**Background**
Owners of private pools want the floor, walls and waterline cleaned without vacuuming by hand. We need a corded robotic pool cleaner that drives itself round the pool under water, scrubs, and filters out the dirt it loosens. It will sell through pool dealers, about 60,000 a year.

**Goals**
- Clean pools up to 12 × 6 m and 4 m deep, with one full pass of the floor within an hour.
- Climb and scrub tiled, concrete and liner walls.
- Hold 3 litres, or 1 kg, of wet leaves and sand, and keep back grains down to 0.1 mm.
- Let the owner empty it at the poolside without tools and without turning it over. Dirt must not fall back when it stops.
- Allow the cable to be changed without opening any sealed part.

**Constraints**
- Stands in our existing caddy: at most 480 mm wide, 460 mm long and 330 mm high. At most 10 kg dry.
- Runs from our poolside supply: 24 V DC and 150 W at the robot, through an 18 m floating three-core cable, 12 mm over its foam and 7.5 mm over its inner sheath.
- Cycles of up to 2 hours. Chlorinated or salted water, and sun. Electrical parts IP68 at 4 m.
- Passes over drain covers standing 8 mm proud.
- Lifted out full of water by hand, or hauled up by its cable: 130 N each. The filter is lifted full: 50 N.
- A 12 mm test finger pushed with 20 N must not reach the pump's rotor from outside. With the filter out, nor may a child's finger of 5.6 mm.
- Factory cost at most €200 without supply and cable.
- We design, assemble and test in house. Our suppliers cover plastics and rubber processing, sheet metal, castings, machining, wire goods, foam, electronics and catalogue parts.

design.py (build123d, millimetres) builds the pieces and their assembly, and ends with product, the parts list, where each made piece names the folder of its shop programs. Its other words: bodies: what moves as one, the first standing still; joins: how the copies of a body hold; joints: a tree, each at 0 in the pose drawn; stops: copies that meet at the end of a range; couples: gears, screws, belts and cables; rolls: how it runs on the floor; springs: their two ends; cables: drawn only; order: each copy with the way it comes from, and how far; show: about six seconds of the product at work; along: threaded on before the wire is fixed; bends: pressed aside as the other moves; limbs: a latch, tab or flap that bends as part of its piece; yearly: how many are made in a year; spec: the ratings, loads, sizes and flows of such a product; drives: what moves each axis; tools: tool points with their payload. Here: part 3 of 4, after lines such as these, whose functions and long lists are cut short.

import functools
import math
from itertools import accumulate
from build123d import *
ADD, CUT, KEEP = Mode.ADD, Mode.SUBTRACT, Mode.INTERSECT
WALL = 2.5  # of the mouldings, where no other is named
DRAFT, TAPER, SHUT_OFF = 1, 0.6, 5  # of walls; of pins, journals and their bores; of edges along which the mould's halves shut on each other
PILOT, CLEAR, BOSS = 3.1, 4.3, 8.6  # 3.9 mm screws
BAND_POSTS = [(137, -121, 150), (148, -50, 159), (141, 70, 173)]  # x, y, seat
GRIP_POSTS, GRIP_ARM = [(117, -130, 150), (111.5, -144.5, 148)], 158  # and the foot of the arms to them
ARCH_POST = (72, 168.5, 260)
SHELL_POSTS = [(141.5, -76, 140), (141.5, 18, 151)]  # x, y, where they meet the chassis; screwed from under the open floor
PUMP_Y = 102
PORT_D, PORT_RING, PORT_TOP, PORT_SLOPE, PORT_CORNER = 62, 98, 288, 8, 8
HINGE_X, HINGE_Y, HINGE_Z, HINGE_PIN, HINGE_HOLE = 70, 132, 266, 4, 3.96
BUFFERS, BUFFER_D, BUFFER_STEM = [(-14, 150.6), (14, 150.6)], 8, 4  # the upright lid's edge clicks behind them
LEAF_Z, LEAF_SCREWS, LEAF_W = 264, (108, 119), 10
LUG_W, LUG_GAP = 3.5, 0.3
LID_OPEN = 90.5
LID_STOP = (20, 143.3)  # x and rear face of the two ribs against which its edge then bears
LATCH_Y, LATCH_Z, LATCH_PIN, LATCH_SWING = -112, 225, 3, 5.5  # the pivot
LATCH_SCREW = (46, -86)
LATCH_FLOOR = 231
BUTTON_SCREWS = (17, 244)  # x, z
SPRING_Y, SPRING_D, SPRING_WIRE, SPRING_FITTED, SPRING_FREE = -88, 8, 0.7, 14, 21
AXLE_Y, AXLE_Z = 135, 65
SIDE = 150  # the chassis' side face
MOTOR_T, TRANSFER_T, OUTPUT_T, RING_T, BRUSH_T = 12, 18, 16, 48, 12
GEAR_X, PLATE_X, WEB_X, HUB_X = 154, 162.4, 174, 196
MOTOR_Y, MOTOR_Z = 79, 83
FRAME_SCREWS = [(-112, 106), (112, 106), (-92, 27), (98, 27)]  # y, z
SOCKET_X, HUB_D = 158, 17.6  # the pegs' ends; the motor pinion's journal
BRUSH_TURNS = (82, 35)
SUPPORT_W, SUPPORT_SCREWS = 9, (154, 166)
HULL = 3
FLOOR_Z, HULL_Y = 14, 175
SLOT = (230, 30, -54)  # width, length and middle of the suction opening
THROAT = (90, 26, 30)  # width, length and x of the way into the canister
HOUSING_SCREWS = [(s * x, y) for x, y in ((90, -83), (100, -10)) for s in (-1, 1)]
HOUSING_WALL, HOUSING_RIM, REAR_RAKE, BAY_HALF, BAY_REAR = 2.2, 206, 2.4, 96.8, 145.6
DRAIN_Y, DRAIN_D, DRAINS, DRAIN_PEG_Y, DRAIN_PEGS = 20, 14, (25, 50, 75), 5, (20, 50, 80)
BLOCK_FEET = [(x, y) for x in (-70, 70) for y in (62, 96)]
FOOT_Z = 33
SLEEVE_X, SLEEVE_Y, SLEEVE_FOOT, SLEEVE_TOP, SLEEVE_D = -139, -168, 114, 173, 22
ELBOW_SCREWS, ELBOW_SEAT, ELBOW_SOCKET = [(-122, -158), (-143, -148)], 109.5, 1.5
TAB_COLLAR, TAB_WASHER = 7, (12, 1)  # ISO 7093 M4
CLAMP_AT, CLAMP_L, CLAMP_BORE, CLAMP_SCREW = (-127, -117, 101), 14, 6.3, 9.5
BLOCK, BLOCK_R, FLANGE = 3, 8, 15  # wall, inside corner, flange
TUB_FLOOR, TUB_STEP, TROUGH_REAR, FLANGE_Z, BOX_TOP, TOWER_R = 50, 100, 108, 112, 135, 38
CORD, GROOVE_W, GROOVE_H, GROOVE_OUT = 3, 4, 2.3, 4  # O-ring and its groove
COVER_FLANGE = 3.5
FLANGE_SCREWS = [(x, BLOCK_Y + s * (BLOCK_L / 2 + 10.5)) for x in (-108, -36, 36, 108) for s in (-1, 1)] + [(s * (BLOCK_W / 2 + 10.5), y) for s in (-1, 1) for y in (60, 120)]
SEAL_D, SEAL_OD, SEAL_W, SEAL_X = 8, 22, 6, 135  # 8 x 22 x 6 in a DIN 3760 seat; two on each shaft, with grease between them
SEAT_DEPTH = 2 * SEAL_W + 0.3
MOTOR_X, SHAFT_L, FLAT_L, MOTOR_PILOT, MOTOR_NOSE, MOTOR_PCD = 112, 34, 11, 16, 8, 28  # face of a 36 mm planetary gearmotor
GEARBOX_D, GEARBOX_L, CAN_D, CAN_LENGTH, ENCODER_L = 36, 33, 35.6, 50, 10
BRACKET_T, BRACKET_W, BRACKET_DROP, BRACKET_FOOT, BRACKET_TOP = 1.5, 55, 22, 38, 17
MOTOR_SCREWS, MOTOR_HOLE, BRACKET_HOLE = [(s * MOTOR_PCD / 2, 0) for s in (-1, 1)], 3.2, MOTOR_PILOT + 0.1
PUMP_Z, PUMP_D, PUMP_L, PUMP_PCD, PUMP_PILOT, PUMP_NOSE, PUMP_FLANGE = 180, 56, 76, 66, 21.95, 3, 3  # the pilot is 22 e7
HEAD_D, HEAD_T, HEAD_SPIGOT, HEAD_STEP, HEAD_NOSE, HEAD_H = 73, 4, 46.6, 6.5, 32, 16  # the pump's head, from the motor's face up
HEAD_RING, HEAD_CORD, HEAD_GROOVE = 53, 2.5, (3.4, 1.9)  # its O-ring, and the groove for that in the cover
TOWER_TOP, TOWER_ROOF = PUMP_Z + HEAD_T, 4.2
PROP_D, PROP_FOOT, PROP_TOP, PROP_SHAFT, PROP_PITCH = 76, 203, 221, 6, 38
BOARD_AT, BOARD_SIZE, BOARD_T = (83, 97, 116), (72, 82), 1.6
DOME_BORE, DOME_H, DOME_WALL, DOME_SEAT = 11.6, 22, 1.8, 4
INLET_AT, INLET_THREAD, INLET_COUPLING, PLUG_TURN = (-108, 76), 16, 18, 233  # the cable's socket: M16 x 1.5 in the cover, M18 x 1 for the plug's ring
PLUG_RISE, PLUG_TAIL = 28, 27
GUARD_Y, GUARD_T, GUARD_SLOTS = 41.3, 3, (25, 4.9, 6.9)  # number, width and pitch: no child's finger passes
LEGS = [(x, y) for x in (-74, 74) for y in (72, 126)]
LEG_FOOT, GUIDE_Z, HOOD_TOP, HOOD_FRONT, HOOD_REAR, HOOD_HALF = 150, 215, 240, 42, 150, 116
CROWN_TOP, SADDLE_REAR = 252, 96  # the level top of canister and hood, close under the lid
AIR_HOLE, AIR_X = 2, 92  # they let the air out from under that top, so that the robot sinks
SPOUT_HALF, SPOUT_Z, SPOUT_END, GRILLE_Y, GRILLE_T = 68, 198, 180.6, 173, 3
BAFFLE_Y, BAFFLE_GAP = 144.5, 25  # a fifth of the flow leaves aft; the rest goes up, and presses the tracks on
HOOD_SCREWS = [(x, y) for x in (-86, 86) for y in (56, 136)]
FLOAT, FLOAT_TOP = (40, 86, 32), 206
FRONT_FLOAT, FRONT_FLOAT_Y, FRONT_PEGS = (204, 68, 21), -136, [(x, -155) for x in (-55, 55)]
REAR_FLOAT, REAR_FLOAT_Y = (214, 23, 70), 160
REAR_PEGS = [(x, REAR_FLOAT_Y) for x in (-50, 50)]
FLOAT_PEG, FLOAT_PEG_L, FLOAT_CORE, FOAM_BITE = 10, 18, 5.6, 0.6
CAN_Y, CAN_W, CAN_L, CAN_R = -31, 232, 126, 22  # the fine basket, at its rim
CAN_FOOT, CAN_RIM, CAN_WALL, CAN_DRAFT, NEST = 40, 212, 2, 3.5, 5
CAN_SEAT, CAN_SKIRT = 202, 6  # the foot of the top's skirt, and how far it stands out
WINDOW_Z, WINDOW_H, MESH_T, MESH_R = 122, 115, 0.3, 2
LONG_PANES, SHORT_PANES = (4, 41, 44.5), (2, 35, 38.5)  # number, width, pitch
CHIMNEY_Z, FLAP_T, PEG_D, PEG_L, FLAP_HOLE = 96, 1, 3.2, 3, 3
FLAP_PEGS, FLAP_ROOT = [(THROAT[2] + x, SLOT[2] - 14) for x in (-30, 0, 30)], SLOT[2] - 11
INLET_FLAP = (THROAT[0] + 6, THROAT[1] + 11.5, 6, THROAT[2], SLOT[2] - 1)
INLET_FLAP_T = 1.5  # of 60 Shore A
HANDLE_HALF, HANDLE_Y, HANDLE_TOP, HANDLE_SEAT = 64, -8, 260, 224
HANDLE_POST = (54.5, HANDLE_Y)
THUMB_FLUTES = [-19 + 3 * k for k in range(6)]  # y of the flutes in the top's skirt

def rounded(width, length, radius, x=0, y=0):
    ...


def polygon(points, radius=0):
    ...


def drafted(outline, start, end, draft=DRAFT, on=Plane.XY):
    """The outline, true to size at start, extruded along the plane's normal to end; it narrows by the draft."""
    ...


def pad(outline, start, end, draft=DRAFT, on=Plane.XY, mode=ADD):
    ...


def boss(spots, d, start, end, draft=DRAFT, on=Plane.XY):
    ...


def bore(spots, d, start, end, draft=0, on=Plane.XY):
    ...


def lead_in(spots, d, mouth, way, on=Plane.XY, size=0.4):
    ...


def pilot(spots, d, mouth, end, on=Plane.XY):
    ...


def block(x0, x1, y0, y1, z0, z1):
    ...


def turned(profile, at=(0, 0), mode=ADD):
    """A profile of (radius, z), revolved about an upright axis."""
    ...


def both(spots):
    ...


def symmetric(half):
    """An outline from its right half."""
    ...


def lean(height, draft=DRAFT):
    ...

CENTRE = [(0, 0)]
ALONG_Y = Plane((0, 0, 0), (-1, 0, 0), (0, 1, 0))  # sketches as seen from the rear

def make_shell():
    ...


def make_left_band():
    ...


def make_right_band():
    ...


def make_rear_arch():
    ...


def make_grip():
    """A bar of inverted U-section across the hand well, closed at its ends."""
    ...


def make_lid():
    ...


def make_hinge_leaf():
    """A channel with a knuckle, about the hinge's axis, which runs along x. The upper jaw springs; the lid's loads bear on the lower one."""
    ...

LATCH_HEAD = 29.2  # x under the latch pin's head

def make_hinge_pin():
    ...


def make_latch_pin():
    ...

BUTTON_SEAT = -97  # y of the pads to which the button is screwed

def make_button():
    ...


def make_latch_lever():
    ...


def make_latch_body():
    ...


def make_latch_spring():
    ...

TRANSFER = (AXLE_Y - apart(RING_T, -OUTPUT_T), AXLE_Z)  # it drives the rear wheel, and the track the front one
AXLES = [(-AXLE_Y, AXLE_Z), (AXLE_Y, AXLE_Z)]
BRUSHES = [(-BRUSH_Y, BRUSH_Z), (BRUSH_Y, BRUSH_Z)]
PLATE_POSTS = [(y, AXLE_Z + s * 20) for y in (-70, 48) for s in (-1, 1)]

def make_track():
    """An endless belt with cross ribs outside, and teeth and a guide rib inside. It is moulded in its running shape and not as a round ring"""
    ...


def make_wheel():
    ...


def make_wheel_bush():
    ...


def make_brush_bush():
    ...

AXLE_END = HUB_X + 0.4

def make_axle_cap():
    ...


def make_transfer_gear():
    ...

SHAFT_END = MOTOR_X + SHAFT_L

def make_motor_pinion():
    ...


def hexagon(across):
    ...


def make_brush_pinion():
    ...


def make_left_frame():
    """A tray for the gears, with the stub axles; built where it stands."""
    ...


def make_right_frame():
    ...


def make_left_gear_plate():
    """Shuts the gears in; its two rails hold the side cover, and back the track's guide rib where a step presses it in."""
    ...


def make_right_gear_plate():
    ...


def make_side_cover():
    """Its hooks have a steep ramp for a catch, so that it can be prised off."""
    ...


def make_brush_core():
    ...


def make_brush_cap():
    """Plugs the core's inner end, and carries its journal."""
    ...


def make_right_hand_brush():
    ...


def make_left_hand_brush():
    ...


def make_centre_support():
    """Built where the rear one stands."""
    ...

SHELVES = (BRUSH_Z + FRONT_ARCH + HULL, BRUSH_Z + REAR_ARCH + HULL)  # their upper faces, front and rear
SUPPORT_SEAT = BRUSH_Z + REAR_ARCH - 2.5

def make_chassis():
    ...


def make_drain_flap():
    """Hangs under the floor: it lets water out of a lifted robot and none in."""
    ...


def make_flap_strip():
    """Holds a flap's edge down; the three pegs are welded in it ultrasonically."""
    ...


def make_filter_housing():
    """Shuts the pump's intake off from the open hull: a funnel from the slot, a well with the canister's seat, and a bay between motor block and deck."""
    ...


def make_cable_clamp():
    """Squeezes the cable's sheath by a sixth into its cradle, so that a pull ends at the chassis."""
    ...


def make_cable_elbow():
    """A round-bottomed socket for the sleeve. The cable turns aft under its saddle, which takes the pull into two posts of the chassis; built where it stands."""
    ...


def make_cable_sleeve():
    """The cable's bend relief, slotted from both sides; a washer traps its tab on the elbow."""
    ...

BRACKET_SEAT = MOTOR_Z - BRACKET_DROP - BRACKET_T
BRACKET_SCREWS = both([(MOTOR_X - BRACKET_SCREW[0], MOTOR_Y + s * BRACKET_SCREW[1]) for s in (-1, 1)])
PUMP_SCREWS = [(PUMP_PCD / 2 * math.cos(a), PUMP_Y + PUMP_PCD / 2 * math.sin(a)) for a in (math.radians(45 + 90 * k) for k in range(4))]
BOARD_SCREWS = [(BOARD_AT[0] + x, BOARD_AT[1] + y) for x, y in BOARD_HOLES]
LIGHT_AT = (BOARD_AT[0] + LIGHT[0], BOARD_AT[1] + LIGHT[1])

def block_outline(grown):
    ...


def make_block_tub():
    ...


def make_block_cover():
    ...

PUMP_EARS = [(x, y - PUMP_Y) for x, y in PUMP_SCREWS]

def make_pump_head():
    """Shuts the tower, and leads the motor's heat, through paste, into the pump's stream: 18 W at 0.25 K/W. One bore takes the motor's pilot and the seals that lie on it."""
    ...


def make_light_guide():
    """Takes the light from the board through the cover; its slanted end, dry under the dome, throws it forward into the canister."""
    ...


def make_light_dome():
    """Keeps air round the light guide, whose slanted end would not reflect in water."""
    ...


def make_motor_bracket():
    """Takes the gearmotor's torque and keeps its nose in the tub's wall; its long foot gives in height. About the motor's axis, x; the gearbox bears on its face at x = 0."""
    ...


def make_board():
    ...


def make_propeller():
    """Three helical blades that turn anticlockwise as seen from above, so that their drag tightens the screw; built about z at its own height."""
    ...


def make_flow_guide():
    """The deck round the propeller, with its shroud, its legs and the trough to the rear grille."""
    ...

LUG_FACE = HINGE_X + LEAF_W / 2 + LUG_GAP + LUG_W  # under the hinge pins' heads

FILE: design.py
def make_hood():
    """Covers the deck: a chamber over the propeller with a vaned throat to the port and a spout to the grille."""
    foot, under, pump = GUIDE_Z + WALL, HOOD_TOP - WALL, [(0, PUMP_Y)]
    neck, vanes, mouth, front = PORT_D / 2 + 1, 264, 275, PUMP_Y - 47
    lugs = [a * HINGE_X + b * (LEAF_W / 2 + LUG_GAP + LUG_W / 2) for a in (-1, 1) for b in (-1, 1)]
    plan = lambda rear, depth: rounded(2 * (HOOD_HALF - depth), rear - HOOD_FRONT - 2 * depth, 14 - depth, 0, (HOOD_FRONT + rear) / 2)
    chamber = lambda depth: rounded(2 * (SPOUT_HALF - depth), 170, 40 - depth, 0, front + depth + 85)
    with BuildPart() as saddle:  # the front part, raised round the chamber
        pad(plan(SADDLE_REAR, 0), foot, CROWN_TOP, 3)
        fillet(saddle.edges().group_by(Axis.Z)[-1], 3.5)
    with BuildPart() as hood:
        pad(plan(HOOD_REAR, 0), foot, HOOD_TOP, 3)
        fillet(hood.edges().group_by(Axis.Z)[-1], 4)
        add(saddle.part)
        pad(plan(HOOD_REAR, WALL), foot, under, 3, mode=CUT)
        pad(plan(SADDLE_REAR, WALL), foot, CROWN_TOP - WALL, 3, mode=CUT)
        add(drafted(chamber(0), foot, HOOD_TOP - 1, -TAPER) & drafted(plan(HOOD_REAR, 2), foot, HOOD_TOP, 3))
        pad(rounded(2 * SPOUT_HALF, 60, 0.3, 0, HOOD_REAR + 25), foot, HOOD_TOP - 1, TAPER)  # the spout
        add(saddle.part & drafted(chamber(0), foot, CROWN_TOP, -TAPER))
        pad(chamber(2), HOOD_TOP, CROWN_TOP + 1, -DRAFT, mode=CUT)
        pad(chamber(2.2), foot, under - 1, TAPER, mode=CUT)
        pad(rounded(300, 80, 2, 0, SPOUT_END + 40), foot, HOOD_TOP + 1, -SHUT_OFF, mode=CUT)
        for s in (-1, 1):  # baffle
            pad(rounded(SPOUT_HALF - 1 - BAFFLE_GAP / 2, 2, 0.3, s * (SPOUT_HALF - 1 + BAFFLE_GAP / 2) / 2, BAFFLE_Y), under - 0.5, foot + 0.2, 0.5)
        for y in (GRILLE_Y - 1.2, GRILLE_Y + GRILLE_T + 1.2):
            pad(rounded(2 * SPOUT_HALF - 3.6, 2, 0.3, 0, y), under - 1, under - 4, 0)
        turned([(0, HOOD_TOP - 1), (neck + 6, HOOD_TOP - 1), (neck + 5, vanes - 3), (neck + 2.6, vanes + 2), (neck + 2.2, mouth), (0, mouth)], pump[0])
        for x, y in both([LID_STOP]):
            pad(rounded(3, 16, 0.3, x, y - 8), HOOD_TOP - 0.5, HOOD_TOP + 6, TAPER)
        turned([(0, under - 2), (neck + 3.6, under - 2), (neck + 2.5, vanes - 4), (neck - 0.2, vanes), (neck + 0.1, mouth), (0, mouth)], pump[0], CUT)
        with Locations((0, PUMP_Y)), PolarLocations(0, 14):  # guide vanes
            pad(rounded(neck - 3.4, 2, 0.3, neck / 2 + 5.7), vanes, vanes - 14, 0.5)
        for r in (14.7, 20.8, 26.9):  # rings across them; no gap passes more than 4.9, and so no child's finger
            turned([(r - 1.2, vanes), (r, vanes), (r - 0.1, vanes - 6), (r - 1.1, vanes - 6)], pump[0])
        turned([(0, vanes + 2), (7, vanes + 2), (8.5, vanes), (8.2, vanes - 14), (6.2, vanes - 14), (6, vanes - 0.5), (0, vanes - 0.5)], pump[0])
        for x in lugs:
            with BuildPart(mode=ADD):
                with BuildSketch(Plane.YZ.offset(x - LUG_W / 2)):
                    add(polygon([(HINGE_Y - 14, HOOD_TOP - 1), (HINGE_Y + 5.3, HOOD_TOP - 1), (HINGE_Y + 4.95, HINGE_Z), (HINGE_Y - 4.7, HINGE_Z + 1.6)]))
                    with Locations((HINGE_Y, HINGE_Z)):
                        Circle(5)
                extrude(amount=LUG_W)
                pad(rounded(LUG_W, 60, 0.3, x, HINGE_Y), HOOD_TOP - 1, HINGE_Z + 6, 0.5, mode=KEEP)
        for s in (-1, 1):
            bore([(HINGE_Y, HINGE_Z)], HINGE_HOLE, s * (HINGE_X - 15), s * (HINGE_X + 15), on=Plane.YZ)
            lead_in([(HINGE_Y, HINGE_Z)], HINGE_HOLE, s * LUG_FACE, -s, Plane.YZ, 0.7)
        pad(rounded(16, 9, 2, 0, HOOD_REAR - 2.5), HOOD_TOP + 1, HOOD_TOP - 0.6, 0, mode=CUT)  # the open lid stands on the hood, its gate's scar over this hollow
        bore(BUFFERS, BUFFER_D + 0.6, HOOD_TOP + 1, HOOD_TOP - 1)
        bore(BUFFERS, BUFFER_STEM, HOOD_TOP, under - 2)
        for x, y in HOOD_SCREWS:
            roof = CROWN_TOP if y < SADDLE_REAR else HOOD_TOP
            boss([(x, y)], 13, foot, roof - 2, -DRAFT)
            bore([(x, y)], 8.6, foot + WALL, roof, -DRAFT)
        bore(HOOD_SCREWS, CLEAR, foot, foot + WALL)
        bore(both([(AIR_X, SADDLE_REAR - 14)]), AIR_HOLE, CROWN_TOP, CROWN_TOP - WALL)
    return hood.part


GRILLE = (2 * SPOUT_HALF - 7, HOOD_TOP - WALL - 1 - SPOUT_Z - 0.4)


def make_grille():
    with BuildPart() as grille:
        with BuildSketch():
            RectangleRounded(*GRILLE, 2)
            with GridLocations(GUARD_SLOTS[2], 1, 18, 1):  # slots as narrow as the intake guard's
                RectangleRounded(GUARD_SLOTS[1], GRILLE[1] - 8, 1.5, mode=CUT)
        extrude(amount=GRILLE_T)
    return grille.part


GUARD_FOOT = BOX_TOP + BLOCK + HOUSING_WALL
GUARD = (2 * (BAY_HALF - HOUSING_WALL) - 0.8, GUIDE_Z - GUARD_FOOT - 0.3)


def make_intake_guard():
    """Stands across the pump's bay, and keeps fingers from the propeller while the canister is out."""
    (count, width, pitch), rise = GUARD_SLOTS, (GUARD[1] - 12) / 2
    with BuildPart() as guard:
        with BuildSketch():
            RectangleRounded(*GUARD, 2)
            with GridLocations(pitch, rise + 4, count, 2):
                RectangleRounded(width, rise, 1.5, mode=CUT)
        extrude(amount=GUARD_T)
    return guard.part


def make_float():
    width, length, height = FLOAT
    with BuildPart() as foam:
        pad(rounded(width, length, 8), 0, -height, 1.5)
        bore([(0, y - (LEGS[0][1] + LEGS[1][1]) / 2) for x, y in LEGS[:2]], 14.6, 0, -height, DRAFT)
    return foam.part


def slab(size, y, holes, way):
    """A float that is pushed on two pegs; the face that it lies on is at z = 0."""
    width, length, height = size
    with BuildPart() as foam:
        pad(rounded(width, length, 6, 0, y), 0, way * height)
        bore(holes, FLOAT_PEG - FOAM_BITE, 0, way * (FLOAT_PEG_L + 3), DRAFT)
        lead_in(holes, FLOAT_PEG - FOAM_BITE, 0, way, size=1)
    return foam.part


def make_front_float():
    return slab(FRONT_FLOAT, FRONT_FLOAT_Y, FRONT_PEGS, 1)


def make_rear_float():
    return slab(REAR_FLOAT, REAR_FLOAT_Y, REAR_PEGS, -1)


# ---- Canister ----
def basket_outline(inset):
    return rounded(CAN_W - 2 * inset, CAN_L - 2 * inset, CAN_R - min(inset, 7), 0, CAN_Y)


def wall_planes(inset):
    """The faces of a basket's four walls at that inset, each from the middle of its windows, and the panes in it."""
    back, tilt = lean(CAN_RIM - WINDOW_Z, CAN_DRAFT) + inset, math.radians(CAN_DRAFT)
    walls = [((0, -1), CAN_L, LONG_PANES), ((0, 1), CAN_L, LONG_PANES), ((-1, 0), CAN_W, SHORT_PANES), ((1, 0), CAN_W, SHORT_PANES)]
    return [(Plane((a * (size / 2 - back), CAN_Y + b * (size / 2 - back), WINDOW_Z), (-b, a, 0), (a * math.cos(tilt), b * math.cos(tilt), -math.sin(tilt))), panes) for (a, b), size, panes in walls]


def mesh_places(inset):
    """The mesh lies flush in the walls' inner faces, so that the flow presses it onto the ribs."""
    return [(plane.location, panes) for plane, panes in wall_planes(inset + CAN_WALL)]


def basket(inset, foot, rim):
    shift = lean(CAN_RIM - rim, CAN_DRAFT)
    with BuildPart() as tub:
        pad(basket_outline(inset + shift), rim, foot, CAN_DRAFT)
        pad(basket_outline(inset + shift + CAN_WALL), rim, foot + CAN_WALL, CAN_DRAFT, mode=CUT)
        for plane, (count, width, pitch) in wall_planes(inset):
            upright = Plane(plane.origin, plane.x_dir, (plane.z_dir.X, plane.z_dir.Y, 0))
            for k in range(count):
                pad(rounded(width - 1, WINDOW_H, 3, pitch * (k - (count - 1) / 2)), 5, -6.5, 0, upright, CUT)
        for place, panes in mesh_places(inset):
            add(place * drafted(rounded(*mesh_size(panes), MESH_R), -0.5, MESH_T, 0), mode=CUT)
    return tub.part


def throat(grown):
    return rounded(THROAT[0] + 2 * grown, THROAT[1] + 2 * grown, 6 + grown, THROAT[2], SLOT[2])


def make_fine_basket():
    with BuildPart() as fine:
        add(basket(0, CAN_FOOT, CAN_RIM))
        with BuildSketch(Plane.XY.offset(CAN_RIM)):
            add(basket_outline(-3.5))
            add(rounded(2 * CAN_EDGE, 20, 0.2, 0, CAN_Y))  # lugs for the top's catches
            add(basket_outline(1), mode=CUT)
        extrude(amount=-WALL)
        pad(throat(4.3), CAN_FOOT + 1, CAN_FOOT + 18, 2)
        pad(throat(2.3), CAN_FOOT, CAN_FOOT + 18, 2, mode=CUT)
    return fine.part


def make_coarse_basket():
    foot, rim = CAN_FOOT + 8, CAN_RIM + CAN_WALL
    with BuildPart() as coarse:
        add(basket(NEST, foot, rim))
        with BuildSketch(Plane.XY.offset(rim)):
            add(basket_outline(-2.3))
            add(basket_outline(NEST + 1), mode=CUT)
        extrude(amount=-CAN_WALL)
        pad(throat(6.4), foot + 1, CHIMNEY_Z, 2)
        pad(throat(4.4), foot, CHIMNEY_Z - CAN_WALL, 2, mode=CUT)
        pad(rounded(THROAT[0] - 2, THROAT[1] - 2, 4, THROAT[2], SLOT[2] + 2), CHIMNEY_Z - 3, CHIMNEY_Z, 0, mode=CUT)
        boss(FLAP_PEGS, PEG_D, CHIMNEY_Z, CHIMNEY_Z + INLET_FLAP_T + PEG_L - FLAP_T, 0)
    return coarse.part


def make_inlet_flap():
    """Lifts with the suction, and keeps the dirt in when the pump stops; built where it lies."""
    with BuildPart() as flap:
        pad(rounded(*INLET_FLAP), CHIMNEY_Z, CHIMNEY_Z + INLET_FLAP_T, 0)
        bore(FLAP_PEGS, FLAP_HOLE, CHIMNEY_Z, CHIMNEY_Z + INLET_FLAP_T)
    return flap.part


def mesh_size(panes):
    count, width, pitch = panes
    return (count - 1) * pitch + width + 4, WINDOW_H + 8


def make_long_mesh():
    """Woven polypropylene, 60 micron on the fine basket and 150 on the coarse one."""
    with BuildPart() as mesh:
        pad(rounded(*mesh_size(LONG_PANES), MESH_R), 0, MESH_T, 0)
    return mesh.part


def make_short_mesh():
    with BuildPart() as mesh:
        pad(rounded(*mesh_size(SHORT_PANES), MESH_R), 0, MESH_T, 0)
    return mesh.part


CAN_LID = CAN_RIM + CAN_WALL  # the underside of the top's shoulder
CAN_CATCH, CAN_EDGE = CAN_RIM - WALL - 0.1, CAN_W / 2 + 3.8  # the barbs' upper face and their root


def catch_windows():
    """They lean by the shut-off's angle, except along the skirt."""
    window = lambda width, length, s, draft: drafted(rounded(width, length, 0.3, s * (CAN_EDGE + 0.3 - width / 2), CAN_Y), CAN_CATCH, CAN_LID + WALL + 1, -draft)
    return [(window(3.6, 70, s, SHUT_OFF) & window(8, 80, s, TAPER)).solid() for s in (-1, 1)]


def make_canister_top():
    top, rear, catch, edge = CAN_LID + WALL, CAN_Y + CAN_L / 2 - 1, CAN_CATCH, CAN_EDGE

    def crown(depth):
        rows = [(top - 0.5 - 2 * depth, 114, -78), (240, 112, -66), (CROWN_TOP - 2.5 - depth * 0.8, 108, -56), (CROWN_TOP - depth, 103, -50)]
        loft([Pos(0, 0, z) * rounded(2 * (half - depth), rear - (114 - half) / 2 - front - 2.3 * depth, 20 - depth, 0, (rear - (114 - half) / 2 + front + 0.3 * depth) / 2) for z, half, front in rows], ruled=True, mode=CUT if depth else ADD)
    with BuildPart() as lid:
        pad(basket_outline(-CAN_SKIRT), CAN_SEAT, top, 0.5)
        crown(0)
        pad(basket_outline(-3.95), CAN_SEAT, CAN_LID, 0.5, mode=CUT)
        crown(WALL)
        pad(rounded(2 * HANDLE_HALF + 12, 60, 12, 0, HANDLE_Y - 3), CROWN_TOP - 1, HANDLE_SEAT - WALL, 3)  # hollow for the fingers
        pad(rounded(2 * HANDLE_HALF + 7, 55, 10, 0, HANDLE_Y - 3), CROWN_TOP, HANDLE_SEAT, 3, mode=CUT)
        bore(both([HANDLE_POST]), CLEAR, HANDLE_SEAT - WALL, HANDLE_SEAT)
        bore(both([(AIR_X, HANDLE_Y)]), AIR_HOLE, CROWN_TOP, CROWN_TOP - WALL)
        add(catch_windows(), mode=CUT)
        for x, y in both([(CAN_W / 2 + CAN_SKIRT + 0.4, y) for y in THUMB_FLUTES]):
            pad(rounded(2, 1.4, 0.3, x, y), CAN_SEAT + 6, top + 1, -0.5, mode=CUT)
        for s in (-1, 1):  # catches, each on a strip of the skirt that a thumb bends outward by its tab
            barb = [(s * (edge + 1), catch), (s * (edge - 1), catch), (s * (edge - 1), catch - 0.9), (s * (edge + 1), catch - 4.5)]
            pad(polygon([(-a, b) for a, b in barb]), CAN_Y - 8, CAN_Y + 8, 0, ALONG_Y)
            pad(rounded(1.6, 24, 0.4, s * (edge + 1.22), CAN_Y), top, top + 8, TAPER)
    return lid.part


def make_canister_handle():
    """A bow of channel section, built where it stands."""
    posts = both([HANDLE_POST])
    with BuildPart() as handle:
        pad(rounded(2 * HANDLE_HALF, 22, 7, 0, HANDLE_Y), HANDLE_SEAT, HANDLE_TOP, 2)
        fillet(handle.edges().group_by(Axis.Z)[-1], 4)
        pad(rounded(2 * HANDLE_HALF - 4.6, 17.4, 4.7, 0, HANDLE_Y), HANDLE_SEAT, HANDLE_TOP - 3, 2, mode=CUT)
        pad(polygon(symmetric([(50, HANDLE_SEAT - 8), (44, HANDLE_TOP - 11)]), 6), HANDLE_Y - 20, HANDLE_Y + 20, 0, ALONG_Y, CUT)
        boss(posts, BOSS, HANDLE_TOP - 2, HANDLE_SEAT, TAPER)
        pilot(posts, PILOT, HANDLE_SEAT, HANDLE_TOP - 4)
    return handle.part

# ---- Bought parts ----
def make_gearmotor():
    """Its face on z = 0, the shaft toward +z."""
    with BuildPart() as motor:
        boss(CENTRE, GEARBOX_D, 0, -GEARBOX_L, 0)
        boss(CENTRE, CAN_D, -GEARBOX_L, -GEARBOX_L - CAN_LENGTH, 0)
        chamfer(motor.edges().group_by(Axis.Z)[0] + motor.edges().group_by(Axis.Z)[-1], 0.6)
        boss(CENTRE, GEARBOX_D - 4, -GEARBOX_L - CAN_LENGTH, -GEARBOX_L - CAN_LENGTH - ENCODER_L, 0)
        boss(CENTRE, MOTOR_PILOT, 0, MOTOR_NOSE, 0)
        chamfer(motor.edges().group_by(Axis.Z)[-1], 0.8)
        end = -GEARBOX_L - CAN_LENGTH - ENCODER_L
        add(block(-19.5, -10, -7.5, 7.5, end + 1, end + 6.5))  # six-way socket
        add(block(-20, -16, -6.5, 6.5, end + 2, end + 5.5), mode=CUT)
        bore(MOTOR_SCREWS, 3, 0, -7)
        bore(CENTRE, SEAL_D + 0.1, MOTOR_NOSE, -12)
    return motor.part


def make_gearmotor_shaft():
    with BuildPart() as shaft:
        boss(CENTRE, SEAL_D, -11.9, SHAFT_L, 0)
        chamfer(shaft.edges().group_by(Axis.Z)[-1], 0.5)
        with PolarLocations(0, 2):
            add(block(0.375 * SEAL_D, 5, -5, 5, SHAFT_L - FLAT_L, SHAFT_L), mode=CUT)
        bore(CENTRE, 4, SHAFT_L, SHAFT_L - 10)
    return shaft.part


def make_pump_motor():
    """The face of its flange on z = 0."""
    with BuildPart() as motor:
        boss(CENTRE, PUMP_D, 0, -PUMP_L, 0)
        fillet(motor.edges().group_by(Axis.Z)[0], 4)
        with BuildSketch():
            Circle(PUMP_D / 2 + 1)
            for turn in (45, 135):
                SlotCenterToCenter(PUMP_PCD, HEAD_D - PUMP_PCD, rotation=turn)
        extrude(amount=-PUMP_FLANGE)
        boss(CENTRE, PUMP_PILOT, 0, PUMP_NOSE, 0)
        add(block(-PUMP_D / 2 - 3, -20, -5, 5, -57, -49))  # lead outlet
        bore(PUMP_EARS, CLEAR, 0, -PUMP_FLANGE)
        bore(CENTRE, SEAL_D + 0.1, PUMP_NOSE, -40)
    return motor.part


def make_pump_shaft():
    shoulder, end = PROP_FOOT - PUMP_Z, PROP_TOP - 6 - PUMP_Z
    with BuildPart() as shaft:
        boss(CENTRE, SEAL_D, -39.9, shoulder, 0)
        chamfer(shaft.edges().group_by(Axis.Z)[-1], 0.5)
        boss(CENTRE, PROP_SHAFT, shoulder, end, 0)
        add(block(0.375 * PROP_SHAFT, 4, -4, 4, shoulder, end), mode=CUT)
        bore(CENTRE, 3, end, end - 10)
    return shaft.part


def make_shaft_seal():
    """Its closed face and dust lip on z = 0, the sprung lip toward the water at +z."""
    r, o, w = SEAL_D / 2, SEAL_OD / 2, SEAL_W
    with BuildPart() as seal:
        turned([(o - 0.5, 0), (o, 0.7), (o, w - 0.7), (o - 0.5, w), (o - 2, w), (o - 2, 2), (r + 2.1, 2), (r + 1.8, 2.8), (r + 2.6, 4), (r + 2.1, w - 0.8), (r + 1.4, w - 0.8), (r, 4.2), (r + 1, 2), (r, 0.6), (r + 0.5, 0)])
    return seal.part


def make_o_ring():
    with BuildPart() as cord:
        path = block_outline(GROOVE_OUT).wire()
        with BuildSketch(Plane(path @ 0, z_dir=path % 0)):
            Circle(CORD / 2)
        sweep(path=path)
    return cord.part


def make_head_seal():
    with BuildPart() as cord:
        Torus((HEAD_RING + HEAD_CORD) / 2, HEAD_CORD / 2)
    return cord.part


def make_cable_socket():
    """Potted from behind, with an O-ring under its flange; the panel's face on z = 0."""
    r, o = INLET_THREAD / 2, INLET_COUPLING / 2
    with BuildPart() as socket:
        turned([(0, -10), (r - 0.6, -10), (r, -9.4), (r, 0), (10, 0), (10, 5), (o, 5), (o, 14.5), (o - 0.5, 15), (6, 15), (6, 5), (0, 5)])
        for s in (-1, 1):  # flats
            add(block(*sorted((s * 9.5, s * 11)), -6, 6, 1.5, 5), mode=CUT)
        add(block(-1, 1, 4.8, 6.5, 5, 14))  # key
    return socket.part


def make_socket_nut():
    with BuildPart() as nut:
        pad(hexagon(20), 0, -5, 0)
        bore(CENTRE, INLET_THREAD, 0, -5)
    return nut.part


def make_cable_plug():
    """An angled plug, moulded on the cable, which leaves it toward +x; the panel's face on z = 0."""
    with BuildPart() as plug:
        turned([(0, 5.2), (5.5, 5.2), (5.9, 5.8), (5.9, 15), (8.4, 15), (8.4, 17), (6.4, 17), (6.4, 19.4), (8, 19.4), (8, PLUG_RISE + 5), (6, PLUG_RISE + 7), (0, PLUG_RISE + 7)])
        boss([(0, PLUG_RISE)], 13, 0, PLUG_TAIL, 2, Plane.YZ)
        with Locations(Rot(0, 0, -PLUG_TURN)):
            add(block(-1.1, 1.1, 4.7, 6.5, 5, 14.5), mode=CUT)
    return plug.part


def make_plug_ring():
    r = INLET_COUPLING / 2
    with BuildPart() as nut:
        turned([(r, 7), (r + 1.8, 7), (r + 1.8, 18.4), (r + 1, 19.2), (6.6, 19.2), (6.6, 17), (r, 17)])
    return nut.part


def make_tab_washer():
    with BuildPart() as washer:
        boss(CENTRE, TAB_WASHER[0], 0, TAB_WASHER[1], 0)
        bore(CENTRE, CLEAR, 0, TAB_WASHER[1])
    return washer.part


def make_lid_buffer():
    """A dome on a barbed stem; the panel's face on z = 0."""
    r = BUFFER_STEM / 2
    with BuildPart() as buffer:
        Sphere(BUFFER_D / 2, arc_size1=0, align=None)
        turned([(0, 0), (r, 0), (r, -WALL), (r + 0.6, -WALL), (r - 0.8, -WALL - 3), (0, -WALL - 3)])
    return buffer.part


def pan_screw(d, length, head, height, point):
    with BuildPart() as screw:
        turned([(0, -length), (0.1 * d if point else d / 2 - 0.3, -length), (d / 2, (point or 0.3) - length), (d / 2, 0), (head / 2, 0), (head / 2, 0.55 * height), (0.33 * head, height), (0, height)])
        for turn in (0, 90):
            pad(Rot(0, 0, turn) * polygon([(-0.27 * head, -0.12 * d), (0.27 * head, -0.12 * d), (0.27 * head, 0.12 * d), (-0.27 * head, 0.12 * d)]), height, 0.4 * height, 0, mode=CUT)
    return screw.part


def tapping_screw(d, length):
    return pan_screw(d, length, round(1.9 * d, 1), 0.83 * d, 0.8 * d)


# ---- Where the pieces stand ----
SIDES = {"left": 1, "right": -1}
ENDS = {"front": -1, "rear": 1}


def across(s, spot, turn=0, x=0):
    """On an axis across the robot, z outward on that side; turn counts from the rear upward."""
    return Plane((s * x, *spot), (0, s, 0), (s, 0, 0)).location * Rot(0, 0, turn if s > 0 else 180 - turn)


def upward(x, y, z):
    return Pos(x, y, z) * Rot(180, 0, 0)


def meshed(turn, count, spot, other_count, other_spot, ring_gear=False):
    """The turn of a gear that meshes with one that stands at the given turn."""
    way = math.degrees(math.atan2(other_spot[1] - spot[1], other_spot[0] - spot[0]))
    share = (way - turn) * count / 360
    return way - share * 360 / other_count if ring_gear else way + 180 + (share - 0.5) * 360 / other_count


def gear_turns():
    """Of the gears that mesh with the brushes' pinions; the wheels' cogs meet the track's teeth near a turn of 0."""
    wheels = [math.remainder(meshed(turn, BRUSH_T, spot, RING_T, axle, True), 360 / RING_T) for turn, spot, axle in zip(BRUSH_TURNS, BRUSHES, AXLES)]
    transfer = meshed(wheels[1], RING_T, AXLES[1], OUTPUT_T, TRANSFER, True)
    return {"wheel": wheels, "transfer": transfer, "motor": meshed(transfer, TRANSFER_T, TRANSFER, MOTOR_T, (MOTOR_Y, MOTOR_Z))}


if __name__ == "__main__":
    turns = gear_turns()
    corners = [(s, k) for s in SIDES.values() for k in (0, 1)]  # left front, left rear, right front, right rear
    wheels = [across(s, AXLES[k], turns["wheel"][k]) for s, k in corners]
    rollers = [across(s, BRUSHES[k], BRUSH_TURNS[k] + (s > 0) * 90) for s, k in corners]
    motors = [across(s, (MOTOR_Y, MOTOR_Z), 0, MOTOR_X) for s in SIDES.values()]
    middles = [across(s, (0, AXLE_Z), 0 if s > 0 else 180) for s in SIDES.values()]
    hinges = [Pos(s * HINGE_X, HINGE_Y, HINGE_Z) for s in SIDES.values()]
    baskets = [mesh_places(inset) for inset in (0, NEST)]
    seats = [across(s, (MOTOR_Y, MOTOR_Z), 0, SEAL_X - SEAT_DEPTH) for s in SIDES.values()] + [Pos(0, PUMP_Y, PUMP_Z + PUMP_NOSE)]
    inlet = Pos(*INLET_AT, BOX_TOP + BLOCK)
    on_sides = lambda spots, x: [across(s, spot, 0, x) for s in SIDES.values() for spot in spots]
    track, cover, wheel, wheel_bush, cap = make_track(), make_side_cover(), make_wheel(), make_wheel_bush(), make_axle_cap()
    transfer, pinion, brush_pinion, brush_bush = make_transfer_gear(), make_motor_pinion(), make_brush_pinion(), make_brush_bush()
    core, plug, right_hand, left_hand, support = make_brush_core(), make_brush_cap(), make_right_hand_brush(), make_left_hand_brush(), make_centre_support()
    gearmotor, shaft, bracket, seal = make_gearmotor(), make_gearmotor_shaft(), make_motor_bracket(), make_shaft_seal()
    leaf, pin, foam, long_mesh, short_mesh = make_hinge_leaf(), make_hinge_pin(), make_float(), make_long_mesh(), make_short_mesh()
    drain, strip, buffer = make_drain_flap(), make_flap_strip(), make_lid_buffer()
    short, medium, long, small, small_long = (tapping_screw(*size) for size in ((3.9, 9.5), (3.9, 13), (3.9, 16), (2.9, 9.5), (2.9, 13)))
    m3_short, m3, m4 = pan_screw(3, 6, 5.6, 2.4, 0), pan_screw(3, 10, 5.6, 2.4, 0), pan_screw(4, 10, 8, 3.1, 0)
    assembly = Compound(children=[
        Pos() * make_chassis(),  # Chassis-1
        Pos() * make_shell(),  # Shell-1
        Pos() * make_grip(),  # Grip-1
        Pos() * make_left_band(),  # Left band-1
        Pos() * make_right_band(),  # Right band-1
        Pos() * make_rear_arch(),  # Rear arch-1
        Pos() * make_lid(),  # Lid-1
        *[place * leaf for place in hinges],  # Hinge leaf
        *[across(s, (HINGE_Y, HINGE_Z), 0, LUG_FACE) * pin for s in SIDES.values()],  # Hinge pin
        Pos() * make_button(),  # Button-1
        Pos() * make_latch_lever(),  # Latch lever-1
        Pos() * make_latch_body(),  # Latch body-1
        across(1, (LATCH_Y, LATCH_Z), 0, LATCH_HEAD) * make_latch_pin(),  # Latch pin-1
        *[Pos(x, y, HOOD_TOP - 1) * buffer for x, y in BUFFERS],  # Lid buffer
        Pos(0, SPRING_Y, LATCH_FLOOR + WALL) * make_latch_spring(),  # Latch spring-1
        Pos() * make_left_frame(),  # Left frame-1
        Pos() * make_right_frame(),  # Right frame-1
        Pos() * make_left_gear_plate(),  # Left gear plate-1
        Pos() * make_right_gear_plate(),  # Right gear plate-1
        *[place * track for place in middles],  # Track
        *[place * cover for place in middles],  # Side cover
        *[place * wheel for place in wheels],  # Wheel
        *[place * wheel_bush for place in wheels],  # Wheel bush
        *[across(s, AXLES[k]) * cap for s, k in corners],  # Axle cap
        *[across(s, TRANSFER, turns["transfer"]) * transfer for s in SIDES.values()],  # Transfer gear
        *[across(s, (MOTOR_Y, MOTOR_Z), turns["motor"]) * pinion for s in SIDES.values()],  # Motor pinion
        *[place * brush_pinion for place in rollers],  # Brush pinion
        *[across(s, BRUSHES[k]) * brush_bush for s, k in corners],  # Brush bush
        *[place * core for place in rollers],  # Brush core
        *[place * plug for place in rollers],  # Brush cap
        *[place * right_hand for place in rollers[:2]],  # Right-hand brush
        *[place * left_hand for place in rollers[2:]],  # Left-hand brush
        *[Rot(0, 0, turn) * support for turn in (180, 0)],  # Centre support
        Pos() * make_filter_housing(),  # Filter housing-1
        *[Pos(s * DRAINS[1], DRAIN_Y, FLOOR_Z - FLAP_T) * drain for s in SIDES.values()],  # Drain flap
        Pos() * make_cable_elbow(),  # Cable elbow-1
        Pos(SLEEVE_X, SLEEVE_Y) * make_cable_sleeve(),  # Cable sleeve-1
        Pos(*ELBOW_SCREWS[0], SLEEVE_FOOT + WALL) * make_tab_washer(),  # Tab washer-1
        Pos(*CLAMP_AT) * make_cable_clamp(),  # Cable clamp-1
        Pos() * make_block_tub(),  # Block tub-1
        Pos() * make_block_cover(),  # Block cover-1
        Pos(0, 0, FLANGE_Z - GROOVE_H / 2) * make_o_ring(),  # Block seal-1
        *[Pos(s * MOTOR_X, MOTOR_Y, MOTOR_Z) * Rot(0, 0, 90 - 90 * s) * bracket for s in SIDES.values()],  # Motor bracket
        *[place * gearmotor for place in motors],  # Gearmotor
        *[across(s, (MOTOR_Y, MOTOR_Z), turns["motor"], MOTOR_X) * shaft for s in SIDES.values()],  # Gearmotor shaft
        *[place * Pos(0, 0, z) * seal for z in (0, SEAL_W) for place in seats],  # Shaft seal
        Pos(0, PUMP_Y, PUMP_Z) * make_pump_head(),  # Pump head-1
        Pos(0, PUMP_Y, TOWER_TOP + HEAD_GROOVE[1] / 2) * make_head_seal(),  # Head seal-1
        Pos(0, PUMP_Y, PUMP_Z) * make_pump_motor(),  # Pump motor-1
        Pos(0, PUMP_Y, PUMP_Z) * make_pump_shaft(),  # Pump shaft-1
        Pos(0, PUMP_Y) * make_propeller(),  # Propeller-1
        Pos(*BOARD_AT) * make_board(),  # Board-1
        Pos(*LIGHT_AT, BOX_TOP + BLOCK + DOME_SEAT) * make_light_guide(),  # Light guide-1
        Pos(*LIGHT_AT, BOX_TOP + BLOCK) * make_light_dome(),  # Light dome-1
        inlet * make_cable_socket(),  # Cable socket-1
        Pos(*INLET_AT, BOX_TOP) * make_socket_nut(),  # Socket nut-1
        inlet * Rot(0, 0, PLUG_TURN) * make_cable_plug(),  # Cable plug-1
        inlet * make_plug_ring(),  # Plug ring-1
        Pos(0, GUARD_Y, GUARD_FOOT + GUARD[1] / 2) * ALONG_Y.location * make_intake_guard(),  # Intake guard-1
        Pos() * make_flow_guide(),  # Flow guide-1
        Pos() * make_hood(),  # Hood-1
        Pos(0, GRILLE_Y, SPOUT_Z + GRILLE[1] / 2) * ALONG_Y.location * make_grille(),  # Grille-1
        *[Pos(s * LEGS[-1][0], (LEGS[0][1] + LEGS[1][1]) / 2, FLOAT_TOP) * foam for s in SIDES.values()],  # Float
        Pos(0, 0, SHELVES[0]) * make_front_float(),  # Front float-1
        Pos(0, 0, SPOUT_Z - WALL) * make_rear_float(),  # Rear float-1
        Pos() * make_fine_basket(),  # Fine basket-1
        Pos() * make_coarse_basket(),  # Coarse basket-1
        *[place * long_mesh for place, _ in baskets[0][:2]],  # Long fine mesh
        *[place * short_mesh for place, _ in baskets[0][2:]],  # Short fine mesh
        *[place * long_mesh for place, _ in baskets[1][:2]],  # Long coarse mesh
        *[place * short_mesh for place, _ in baskets[1][2:]],  # Short coarse mesh
        Pos() * make_inlet_flap(),  # Inlet flap-1
        *[place * strip for place in [upward(s * DRAINS[1], DRAIN_PEG_Y, FLOOR_Z - FLAP_T) for s in SIDES.values()] + [Pos(*FLAP_PEGS[1], CHIMNEY_Z + INLET_FLAP_T)]],  # Flap strip
        Pos() * make_canister_top(),  # Canister top-1
        Pos() * make_canister_handle(),  # Canister handle-1
        *[upward(x, y, z - WALL) * small_long for x, y, z in both([*BAND_POSTS, *GRIP_POSTS, ARCH_POST])],  # Band screw
        *[upward(x, y, z - HULL) * long for x, y, z in both(SHELL_POSTS)],  # Shell screw
        *[upward(x, y, LEAF_Z - WALL) * small for x, y in both([(HINGE_X, y) for y in LEAF_SCREWS])],  # Hinge screw
        *[upward(x, y, LATCH_FLOOR) * small_long for x, y in both([LATCH_SCREW])],  # Latch screw
        *[Pos(x, BUTTON_SEAT + 2, z) * ALONG_Y.location * small for x, z in both([BUTTON_SCREWS])],  # Button screw
        *[place * medium for place in on_sides(FRAME_SCREWS, SOCKET_X + WALL)],  # Frame screw
        *[place * medium for place in on_sides(PLATE_POSTS, PLATE_X + WALL)],  # Plate screw
        *[place * long for place in on_sides(AXLES, AXLE_END + 3)],  # Axle screw
        *[place * m4 for place in on_sides([(MOTOR_Y, MOTOR_Z)], SHAFT_END + WALL)],  # Pinion screw
        *[Pos(0, s * y, SUPPORT_SEAT + HULL) * medium for s in ENDS.values() for y in SUPPORT_SCREWS],  # Support screw
        *[Pos(x, y, SLEEVE_FOOT + rise) * long for (x, y), rise in zip(ELBOW_SCREWS, (WALL + TAB_WASHER[1], 0))],  # Elbow screw
        *[Pos(*CLAMP_AT) * Pos(s * CLAMP_SCREW, 0, 3) * medium for s in SIDES.values()],  # Clamp screw
        *[Pos(x, y, FLOOR_Z + HULL + 10 + WALL) * medium for x, y in HOUSING_SCREWS],  # Housing screw
        *[upward(x, y, FOOT_Z - HULL) * long for x, y in BLOCK_FEET],  # Block screw
        *[Pos(x, y, FLANGE_Z + COVER_FLANGE) * long for x, y in FLANGE_SCREWS],  # Flange screw
        *[Pos(x, y, BRACKET_SEAT + BRACKET_T) * short for x, y in BRACKET_SCREWS],  # Bracket screw
        *[place * Pos(x, y, BRACKET_T) * m3_short for place in motors for x, y in MOTOR_SCREWS],  # Gearbox screw
        *[upward(x, y, PUMP_Z - PUMP_FLANGE) * long for x, y in PUMP_SCREWS],  # Pump screw
        Pos(0, PUMP_Y, PROP_TOP - 6 + WALL) * m3,  # Propeller screw-1
        *[upward(x, y, BOARD_AT[2]) * small for x, y in BOARD_SCREWS],  # Board screw
        *[Pos(x, y, LEG_FOOT + WALL) * medium for x, y in LEGS],  # Leg screw
        *[Pos(x, y, GUIDE_Z + 2 * WALL) * medium for x, y in HOOD_SCREWS],  # Hood screw
        *[upward(x, y, HANDLE_SEAT - WALL) * medium for x, y in both([HANDLE_POST])],  # Handle screw
    ])


# ---- The product ----
def made(name, material, finish, folder=None, **more):
    return {name: {"folder": folder or name.lower().replace(" ", "_").replace("-", "_"), "material": material, "finish": finish, **more}}


def copies(name, *numbers):
    return [f"{name}-{n}" for n in numbers]


def first(name, count):
    return copies(name, *range(1, count + 1))


def put(names, way, travel):
    return {"put": [names] if isinstance(names, str) else names, "from": list(way), "travel": travel}


def tapped(d, pitch, start, end):
    return {"male": False, "d": d, "pitch": pitch, "from": list(start), "to": list(end)}


TEAL, WHITE, BLACK, DARK, NATURAL = "#1490a6 plastic", "#f6f6f6 plastic", "#141416 plastic", "#232426 plastic", "#e9e6dc plastic"
POM, FOAM, UP, DOWN = "acetal (POM)", "#2c2d30 plastic", (0, 0, 1), (0, 0, -1)
GEARMOTOR = "planetary gear motor 36 mm, 24 V, 110 rpm, 1.5 N m, 1 A, Hall encoder, 16 mm bearing nose, hard-chromed stainless double-flat shaft"
PUMP_MOTOR = "brushless DC flange motor 56 mm with built-in driver and thermal cut-out, 24 V, 2800 rpm, 0.25 N m, 3.8 A, driver limited to 5 A, hard-chromed stainless shaft"
PLUG = "angled underwater plug with M18 x 1 ring, 3 poles, 10 A, IP68, moulded on its cable"
# The machine screws have a locking patch on their threads, which is not drawn
SCREWS = {"TAPPING 2.9x9.5": ("Hinge", "Button", "Board"), "TAPPING 2.9x13": ("Band", "Latch"), "TAPPING 3.9x9.5": ("Bracket",),
          "TAPPING 3.9x13": ("Frame", "Plate", "Support", "Clamp", "Housing", "Leg", "Hood", "Handle"), "TAPPING 3.9x16": ("Shell", "Axle", "Block", "Flange", "Elbow", "Pump"),
          "ISO7045 M3x6": ("Gearbox",), "ISO7045 M3x10": ("Propeller",), "ISO7045 M4x10": ("Pinion",)}
PIECES = {
    **made("Chassis", "PP-GF30", BLACK), **made("Shell", "ASA", TEAL), **made("Grip", "ASA", WHITE), **made("Left band", "ASA", WHITE),
    **made("Right band", "ASA", WHITE), **made("Rear arch", "ASA", WHITE), **made("Lid", "PC", "clear"), **made("Hinge leaf", POM, DARK),
    **made("Hinge pin", "stainless steel 316", "stainless steel"), **made("Button", "ASA", "#f7a823 plastic"), **made("Latch lever", POM, BLACK),
    **made("Latch body", POM, BLACK), **made("Latch pin", "stainless steel 316", "stainless steel"), **made("Latch spring", "stainless steel 316", "stainless steel"),
    **made("Left frame", "PP-GF30", BLACK), **made("Right frame", "PP-GF30", BLACK), **made("Left gear plate", "PP-GF30", BLACK), **made("Right gear plate", "PP-GF30", BLACK),
    **made("Track", "TPU", "#232325 rubber"), **made("Side cover", "ASA", "#b9babd plastic"), **made("Wheel", POM, DARK), **made("Wheel bush", POM, NATURAL),
    **made("Axle cap", POM, DARK), **made("Transfer gear", POM, NATURAL), **made("Motor pinion", POM, NATURAL),
    **made("Brush pinion", POM, NATURAL), **made("Brush bush", POM, NATURAL), **made("Brush core", "PP", BLACK), **made("Brush cap", "PP", BLACK),
    **made("Right-hand brush", "TPE", "#a9a5a3 plastic"), **made("Left-hand brush", "TPE", "#a9a5a3 plastic"), **made("Centre support", POM, BLACK),
    **made("Filter housing", "PP-GF30", DARK), **made("Cable clamp", "PP-GF30", BLACK), **made("Drain flap", "silicone", "grey rubber"), **made("Cable elbow", "PP-GF30", BLACK), **made("Cable sleeve", "TPU", BLACK),
    **made("Block tub", "PBT-GF30", BLACK), **made("Block cover", "PBT-GF30", BLACK), **made("Motor bracket", "galvanised steel DX51D", "zinc steel"),
    **made("Propeller", "PP-GF30", NATURAL), **made("Board", "FR4", "green"), **made("Light guide", "PC", "clear"), **made("Light dome", "PC", "clear"),
    **made("Pump head", "aluminium 6061-T6", "dark grey anodised aluminium"), **made("Intake guard", "PP-GF30", DARK),
    **made("Flow guide", "PP-GF30", DARK), **made("Hood", "PP", DARK), **made("Grille", "ASA", DARK),
    **made("Float", "foam", FOAM), **made("Front float", "foam", FOAM), **made("Rear float", "foam", FOAM),
    **made("Fine basket", "PP", "#55595f plastic"), **made("Coarse basket", "PP", DARK), **made("Inlet flap", "silicone", "grey rubber"), **made("Flap strip", "PP", BLACK),
    **{k: v for size in ("Long", "Short") for grade in ("fine", "coarse") for k, v in made(f"{size} {grade} mesh", "PP", "#c4c6c9 plastic", f"{size.lower()}_mesh").items()},
    **made("Canister top", "PP", DARK), **made("Canister handle", "PP", DARK),
    "Gearmotor": {"bought": GEARMOTOR, "material": "zinc steel", "finish": "steel", "grams": 370, "threads": [tapped(3, 0.5, (x, y, 0), (x, y, -7)) for x, y in MOTOR_SCREWS]},
    "Gearmotor shaft": {"bought": GEARMOTOR, "material": "stainless steel 316", "finish": "stainless steel", "grams": 16, "threads": [tapped(4, 0.7, (0, 0, SHAFT_L), (0, 0, SHAFT_L - 10))]},
    "Pump motor": {"bought": PUMP_MOTOR, "material": "zinc steel", "finish": "blackened steel", "grams": 680},
    "Pump shaft": {"bought": PUMP_MOTOR, "material": "stainless steel 316", "finish": "stainless steel", "grams": 28, "threads": [tapped(3, 0.5, (0, 0, PROP_TOP - 6 - PUMP_Z), (0, 0, PROP_TOP - 16 - PUMP_Z))]},
    "Shaft seal": {"bought": "pressure shaft seal 8 x 22 x 6, double lip, NBR, 316 spring, 3 bar at 3000 rpm", "material": "rubber NBR", "finish": "black rubber", "grams": 4.4},
    "Head seal": {"bought": "O-ring 53 x 2.5, EPDM", "material": "rubber EPDM", "finish": "black rubber", "grams": 1},
    "Block seal": {"bought": "O-ring 210 x 3, EPDM", "material": "rubber EPDM", "finish": "black rubber", "grams": 6},
    "Cable socket": {"bought": "underwater panel socket M16 x 1.5, potted, with O-ring and leads, 3 poles, 10 A, IP68", "material": "PBT-GF30", "finish": "black plastic", "grams": 9, "threads": [
        {"male": True, "d": INLET_THREAD, "pitch": 1.5, "from": [0, 0, 0], "to": [0, 0, -10]}, {"male": True, "d": INLET_COUPLING, "pitch": 1, "from": [0, 0, 5], "to": [0, 0, 15]}]},
    "Socket nut": {"bought": "locknut M16 x 1.5, nylon", "material": "PA6", "finish": "light grey", "grams": 1, "threads": [tapped(INLET_THREAD, 1.5, (0, 0, 0), (0, 0, -5))]},
    "Cable plug": {"bought": PLUG, "material": "PVC", "finish": "black plastic", "grams": 14},
    "Plug ring": {"bought": PLUG, "material": "PBT-GF30", "finish": "black plastic", "grams": 2, "threads": [tapped(INLET_COUPLING, 1, (0, 0, 7), (0, 0, 17))]},
    "Tab washer": {"bought": "large washer ISO7093 M4, 12 x 1, A4", "material": "stainless steel 316", "finish": "stainless steel", "grams": 0.8},
    "Lid buffer": {"bought": "push-in dome bumper 8 x 4 for a 4 mm hole in a 2.5 mm panel, EPDM", "material": "rubber EPDM", "finish": "black rubber", "grams": 0.2},
    **{f"{name} screw": {"bought": size, "material": "stainless steel 316", "finish": "stainless steel"} for size, names in SCREWS.items() for name in names},
}

MESHES = {grade: [f"{size} {grade} mesh-{n}" for size in ("Long", "Short") for n in (1, 2)] for grade in ("fine", "coarse")}
BODIES = {
    "chassis": ["Chassis-1"],
    "lid": ["Lid-1", "Latch body-1", "Latch pin-1", "Latch spring-1", *first("Hinge leaf", 2), *first("Hinge screw", 4), *first("Latch screw", 2)],
    "latch": ["Latch lever-1", "Button-1", *first("Button screw", 2)],
    "canister": ["Fine basket-1", "Coarse basket-1", *MESHES["fine"], *MESHES["coarse"], "Inlet flap-1", "Flap strip-3", "Canister top-1", "Canister handle-1", *first("Handle screw", 2)],
    "propeller": ["Pump shaft-1", "Propeller-1", "Propeller screw-1"],
}
JOINTS = [
    # The lid swings freely between the latch, which holds it shut, and the buffers, which hold it upright
    {"name": "lid", "type": "hinge", "on": "chassis", "moves": "lid", "at": [0, HINGE_Y, HINGE_Z], "axis": [-1, 0, 0], "range": [0, LID_OPEN], "after": {"latch": LATCH_SWING}, "holds_by": "hand"},
    {"name": "latch", "type": "hinge", "on": "lid", "moves": "latch", "at": [0, LATCH_Y, LATCH_Z], "axis": [-1, 0, 0], "range": [0, LATCH_SWING]},
    {"name": "canister", "type": "slide", "on": "chassis", "moves": "canister", "at": [0, CAN_Y, CAN_FOOT], "axis": list(UP), "range": [0, 200], "after": {"latch": LATCH_SWING, "lid": LID_OPEN}, "comes_out": True, "lifts_off": True},
    {"name": "pump", "type": "hinge", "on": "chassis", "moves": "propeller", "at": [0, PUMP_Y, PUMP_Z], "axis": list(UP)},
]
# Bushes and brush caps are pressed in up to a flange, and the next piece shuts them in; the seals lie on a shoulder, where the water presses them.
JOINS = [
    *[[f"Shaft seal-{n}", holder, "press"] for n, holder in enumerate(["Block tub-1", "Block tub-1", "Pump head-1"] * 2, 1)],
    ["Light guide-1", "Block cover-1", "glue"], ["Light dome-1", "Block cover-1", "glue"], ["Cable sleeve-1", "Cable elbow-1", "press"], ["Latch pin-1", "Latch body-1", "press"],
    ["Flap strip-3", "Coarse basket-1", "weld"], ["Canister top-1", "Fine basket-1", "snap"], ["Front float-1", "Chassis-1", "press"], ["Rear float-1", "Flow guide-1", "press"],
    *[[f"{grade.title()} basket-1", mesh, "overmould"] for grade, meshes in MESHES.items() for mesh in meshes],
    *[join for n in (1, 2) for join in ([f"Hinge pin-{n}", "Hood-1", "press"], [f"Hinge leaf-{n}", f"Hinge pin-{n}", "snap"], [f"Lid buffer-{n}", "Hood-1", "snap"], [f"Flap strip-{n}", "Chassis-1", "weld"], [f"Float-{n}", "Flow guide-1", "press"])],
]
COUPLES, DRIVES, SIDE_STEPS, BRUSH_STEPS, MOTOR_STEPS = [], [], [], [], []
WET_RATIO = TRANSFER_T / MOTOR_T * RING_T / OUTPUT_T


def turning(name, spot, x, members):
    BODIES[name] = members
    JOINTS.append({"name": name, "type": "hinge", "on": "chassis", "moves": name, "at": [x, *spot], "axis": [1, 0, 0]})


def geared(follows, drive, ratio, follower, driver):
    COUPLES.append({"follows": follows, "drive": drive, "ratio": ratio, "between": [follower, driver]})


for m, (side, s) in enumerate(SIDES.items(), 1):
    out, (f, r), frame, plate = (s, 0, 0), (2 * m - 1, 2 * m), f"{side.title()} frame-1", f"{side.title()} gear plate-1"
    wheel_joint = {"front": f"{side} front wheel", "rear": f"{side} track"}
    for k, (end, n) in enumerate(zip(ENDS, (f, r))):
        sleeve = f"{'Right' if s > 0 else 'Left'}-hand brush-{k + 1}"
        turning(wheel_joint[end], AXLES[k], s * WEB_X, [f"Wheel-{n}", f"Wheel bush-{n}"])
        turning(f"{side} {end} brush", BRUSHES[k], s * SIDE, [f"Brush pinion-{n}", f"Brush core-{n}", f"Brush cap-{n}", sleeve])
        JOINS += [[f"Wheel bush-{n}", f"Wheel-{n}", "press"], [f"Brush bush-{n}", frame, "press"], [f"Brush cap-{n}", f"Brush core-{n}", "press"], [sleeve, f"Brush core-{n}", "press"]]
        BRUSH_STEPS += [{"group": f"{side} {end} brush", "steps": [{"put": [f"Brush core-{n}"]}, put(f"Brush cap-{n}", (-s, 0, 0), 20), put(sleeve, out, 145)]}, put(f"@{side} {end} brush", out, 160)]
    turning(f"{side} motor", (MOTOR_Y, MOTOR_Z), s * MOTOR_X, [f"Gearmotor shaft-{m}", f"Motor pinion-{m}", f"Pinion screw-{m}"])
    turning(f"{side} rear transfer", TRANSFER, s * GEAR_X, [f"Transfer gear-{m}"])
    geared(f"{side} rear transfer", wheel_joint["rear"], RING_T / OUTPUT_T, f"Transfer gear-{m}", f"Wheel-{r}")
    geared(f"{side} motor", f"{side} rear transfer", -TRANSFER_T / MOTOR_T, f"Motor pinion-{m}", f"Transfer gear-{m}")
    COUPLES.append({"follows": wheel_joint["front"], "drive": wheel_joint["rear"], "between": [f"Wheel-{f}", f"Wheel-{r}"], "belt": f"Track-{m}"})
    for end, n in zip(ENDS, (f, r)):
        geared(f"{side} {end} brush", wheel_joint[end], RING_T / BRUSH_T, f"Brush pinion-{n}", f"Wheel-{n}")
    DRIVES.append({"joint": wheel_joint["rear"], "by": [f"Gearmotor-{m}", f"Gearmotor shaft-{m}"], "rated": 3, "peak": 5.5, "speed": round(110 * 6 / WET_RATIO)})
    JOINS.append([f"Side cover-{m}", plate, "snap"])
    MOTOR_STEPS += [
        {"group": f"{side} motor", "steps": [{"put": [f"Gearmotor-{m}", f"Gearmotor shaft-{m}"]}, put(f"Motor bracket-{m}", out, 60), put(copies("Gearbox screw", f, r), out, 40)]},
        {"put": [f"@{side} motor"], "path": [[-s * 33, 0, 0], [0, 0, 70]]}]
    SIDE_STEPS += [
        put(frame, out, 30), put(copies("Frame screw", *range(4 * m - 3, 4 * m + 1)), out, 60), put(copies("Brush bush", f, r), out, 50),
        put(f"Motor pinion-{m}", out, 70), put(f"Pinion screw-{m}", out, 70), put(f"Transfer gear-{m}", out, 50),
        put(plate, out, 50), put(copies("Plate screw", *range(4 * m - 3, 4 * m + 1)), out, 55), put(copies("Brush pinion", f, r), out, 75),
        *[step for n in (f, r) for step in ({"group": f"wheel {n}", "steps": [{"put": [f"Wheel-{n}"]}, put(f"Wheel bush-{n}", (-s, 0, 0), 35)]}, put(f"@wheel {n}", out, 40))],
        put(copies("Axle cap", f, r), out, 20), put(copies("Axle screw", f, r), out, 30), put(f"Track-{m}", out, 45), put(f"Side cover-{m}", out, 25)]
# The pump draws its peak, the 5 A to which its driver is set, only while it runs up, before the tracks start
DRIVES.append({"joint": "pump", "by": ["Pump motor-1", "Pump shaft-1"], "rated": 0.25, "peak": 0.33, "speed": 2800 * 6})


def basket_steps(grade, inset):
    """The mesh is laid on the mould's core, and the basket moulded over it."""
    return [{"put": [f"{grade.title()} basket-1"]}, *[put(mesh, tuple(-plane.z_dir), 10) for mesh, (plane, _) in zip(MESHES[grade], wall_planes(inset))]]


ORDER = [
    {"put": ["Chassis-1"]}, put(first("Drain flap", 2), DOWN, 15), put(first("Flap strip", 2), DOWN, 15),
    put(first("Centre support", 2), DOWN, 80), put(first("Support screw", 4), UP, 120),
    {"group": "motor block", "steps": [
        {"put": ["Block tub-1"]}, *[put(f"Shaft seal-{n}", (s, 0, 0), 20) for n, s in ((1, 1), (4, 1), (2, -1), (5, -1))], *MOTOR_STEPS, put(first("Bracket screw", 4), UP, 70), put("Block seal-1", UP, 10),
        {"group": "block cover", "steps": [
            {"put": ["Block cover-1"]}, put("Light guide-1", UP, 80), put("Light dome-1", UP, 70), put("Cable socket-1", UP, 80), put("Socket nut-1", DOWN, 30), put("Head seal-1", DOWN, 80),
            put("Pump head-1", DOWN, 90), put(["Pump motor-1", "Pump shaft-1"], DOWN, 110), put(first("Pump screw", 4), DOWN, 100), put("Shaft seal-3", UP, 40), put("Shaft seal-6", UP, 40),
            put("Board-1", DOWN, 20),  # the leads of socket and pump are plugged in first, while it lies beside the cover
            put(first("Board screw", 4), DOWN, 30)]},
        put("@block cover", UP, 30), put(first("Flange screw", 12), UP, 40), put("Propeller-1", UP, 20), put("Propeller screw-1", UP, 25)]},
    # The block's screws are drawn tight last, when the frames have centred its pinions; here they go in at once
    put("@motor block", UP, 170), put(first("Block screw", 4), DOWN, 45), put("Filter housing-1", UP, 200), put(first("Housing screw", 4), UP, 200),
    # The cable comes with elbow and sleeve on it, and is laid in from above
    put(["Cable plug-1", "Plug ring-1"], UP, 80), put("Cable elbow-1", UP, 70), put("Cable sleeve-1", UP, 90), put("Tab washer-1", UP, 70), put(first("Elbow screw", 2), UP, 70),
    put("Cable clamp-1", UP, 70), put(first("Clamp screw", 2), UP, 70), put("Front float-1", UP, 120), put("Intake guard-1", UP, 85),

    {"group": "flow guide", "steps": [{"put": ["Flow guide-1"]}, put(first("Float", 2), DOWN, 70), put("Rear float-1", DOWN, 60)]}, put("@flow guide", UP, 100), put(first("Leg screw", 4), UP, 85),
    {"group": "hood", "steps": [{"put": ["Hood-1"]}, *[put(f"Hinge pin-{m}", (s, 0, 0), 60) for m, s in enumerate(SIDES.values(), 1)]]},
    put("Grille-1", UP, 30), put("@hood", UP, 30), put(first("Hood screw", 4), UP, 40), put(first("Lid buffer", 2), UP, 12),
    {"group": "shell", "steps": [
        {"put": ["Shell-1"]}, put("Grip-1", UP, 60), put(["Left band-1", "Right band-1"], UP, 130), put("Rear arch-1", UP, 40), put(first("Band screw", 12), DOWN, 190)]},
    put("@shell", UP, 190), put(first("Shell screw", 4), DOWN, 170), *BRUSH_STEPS, *SIDE_STEPS,
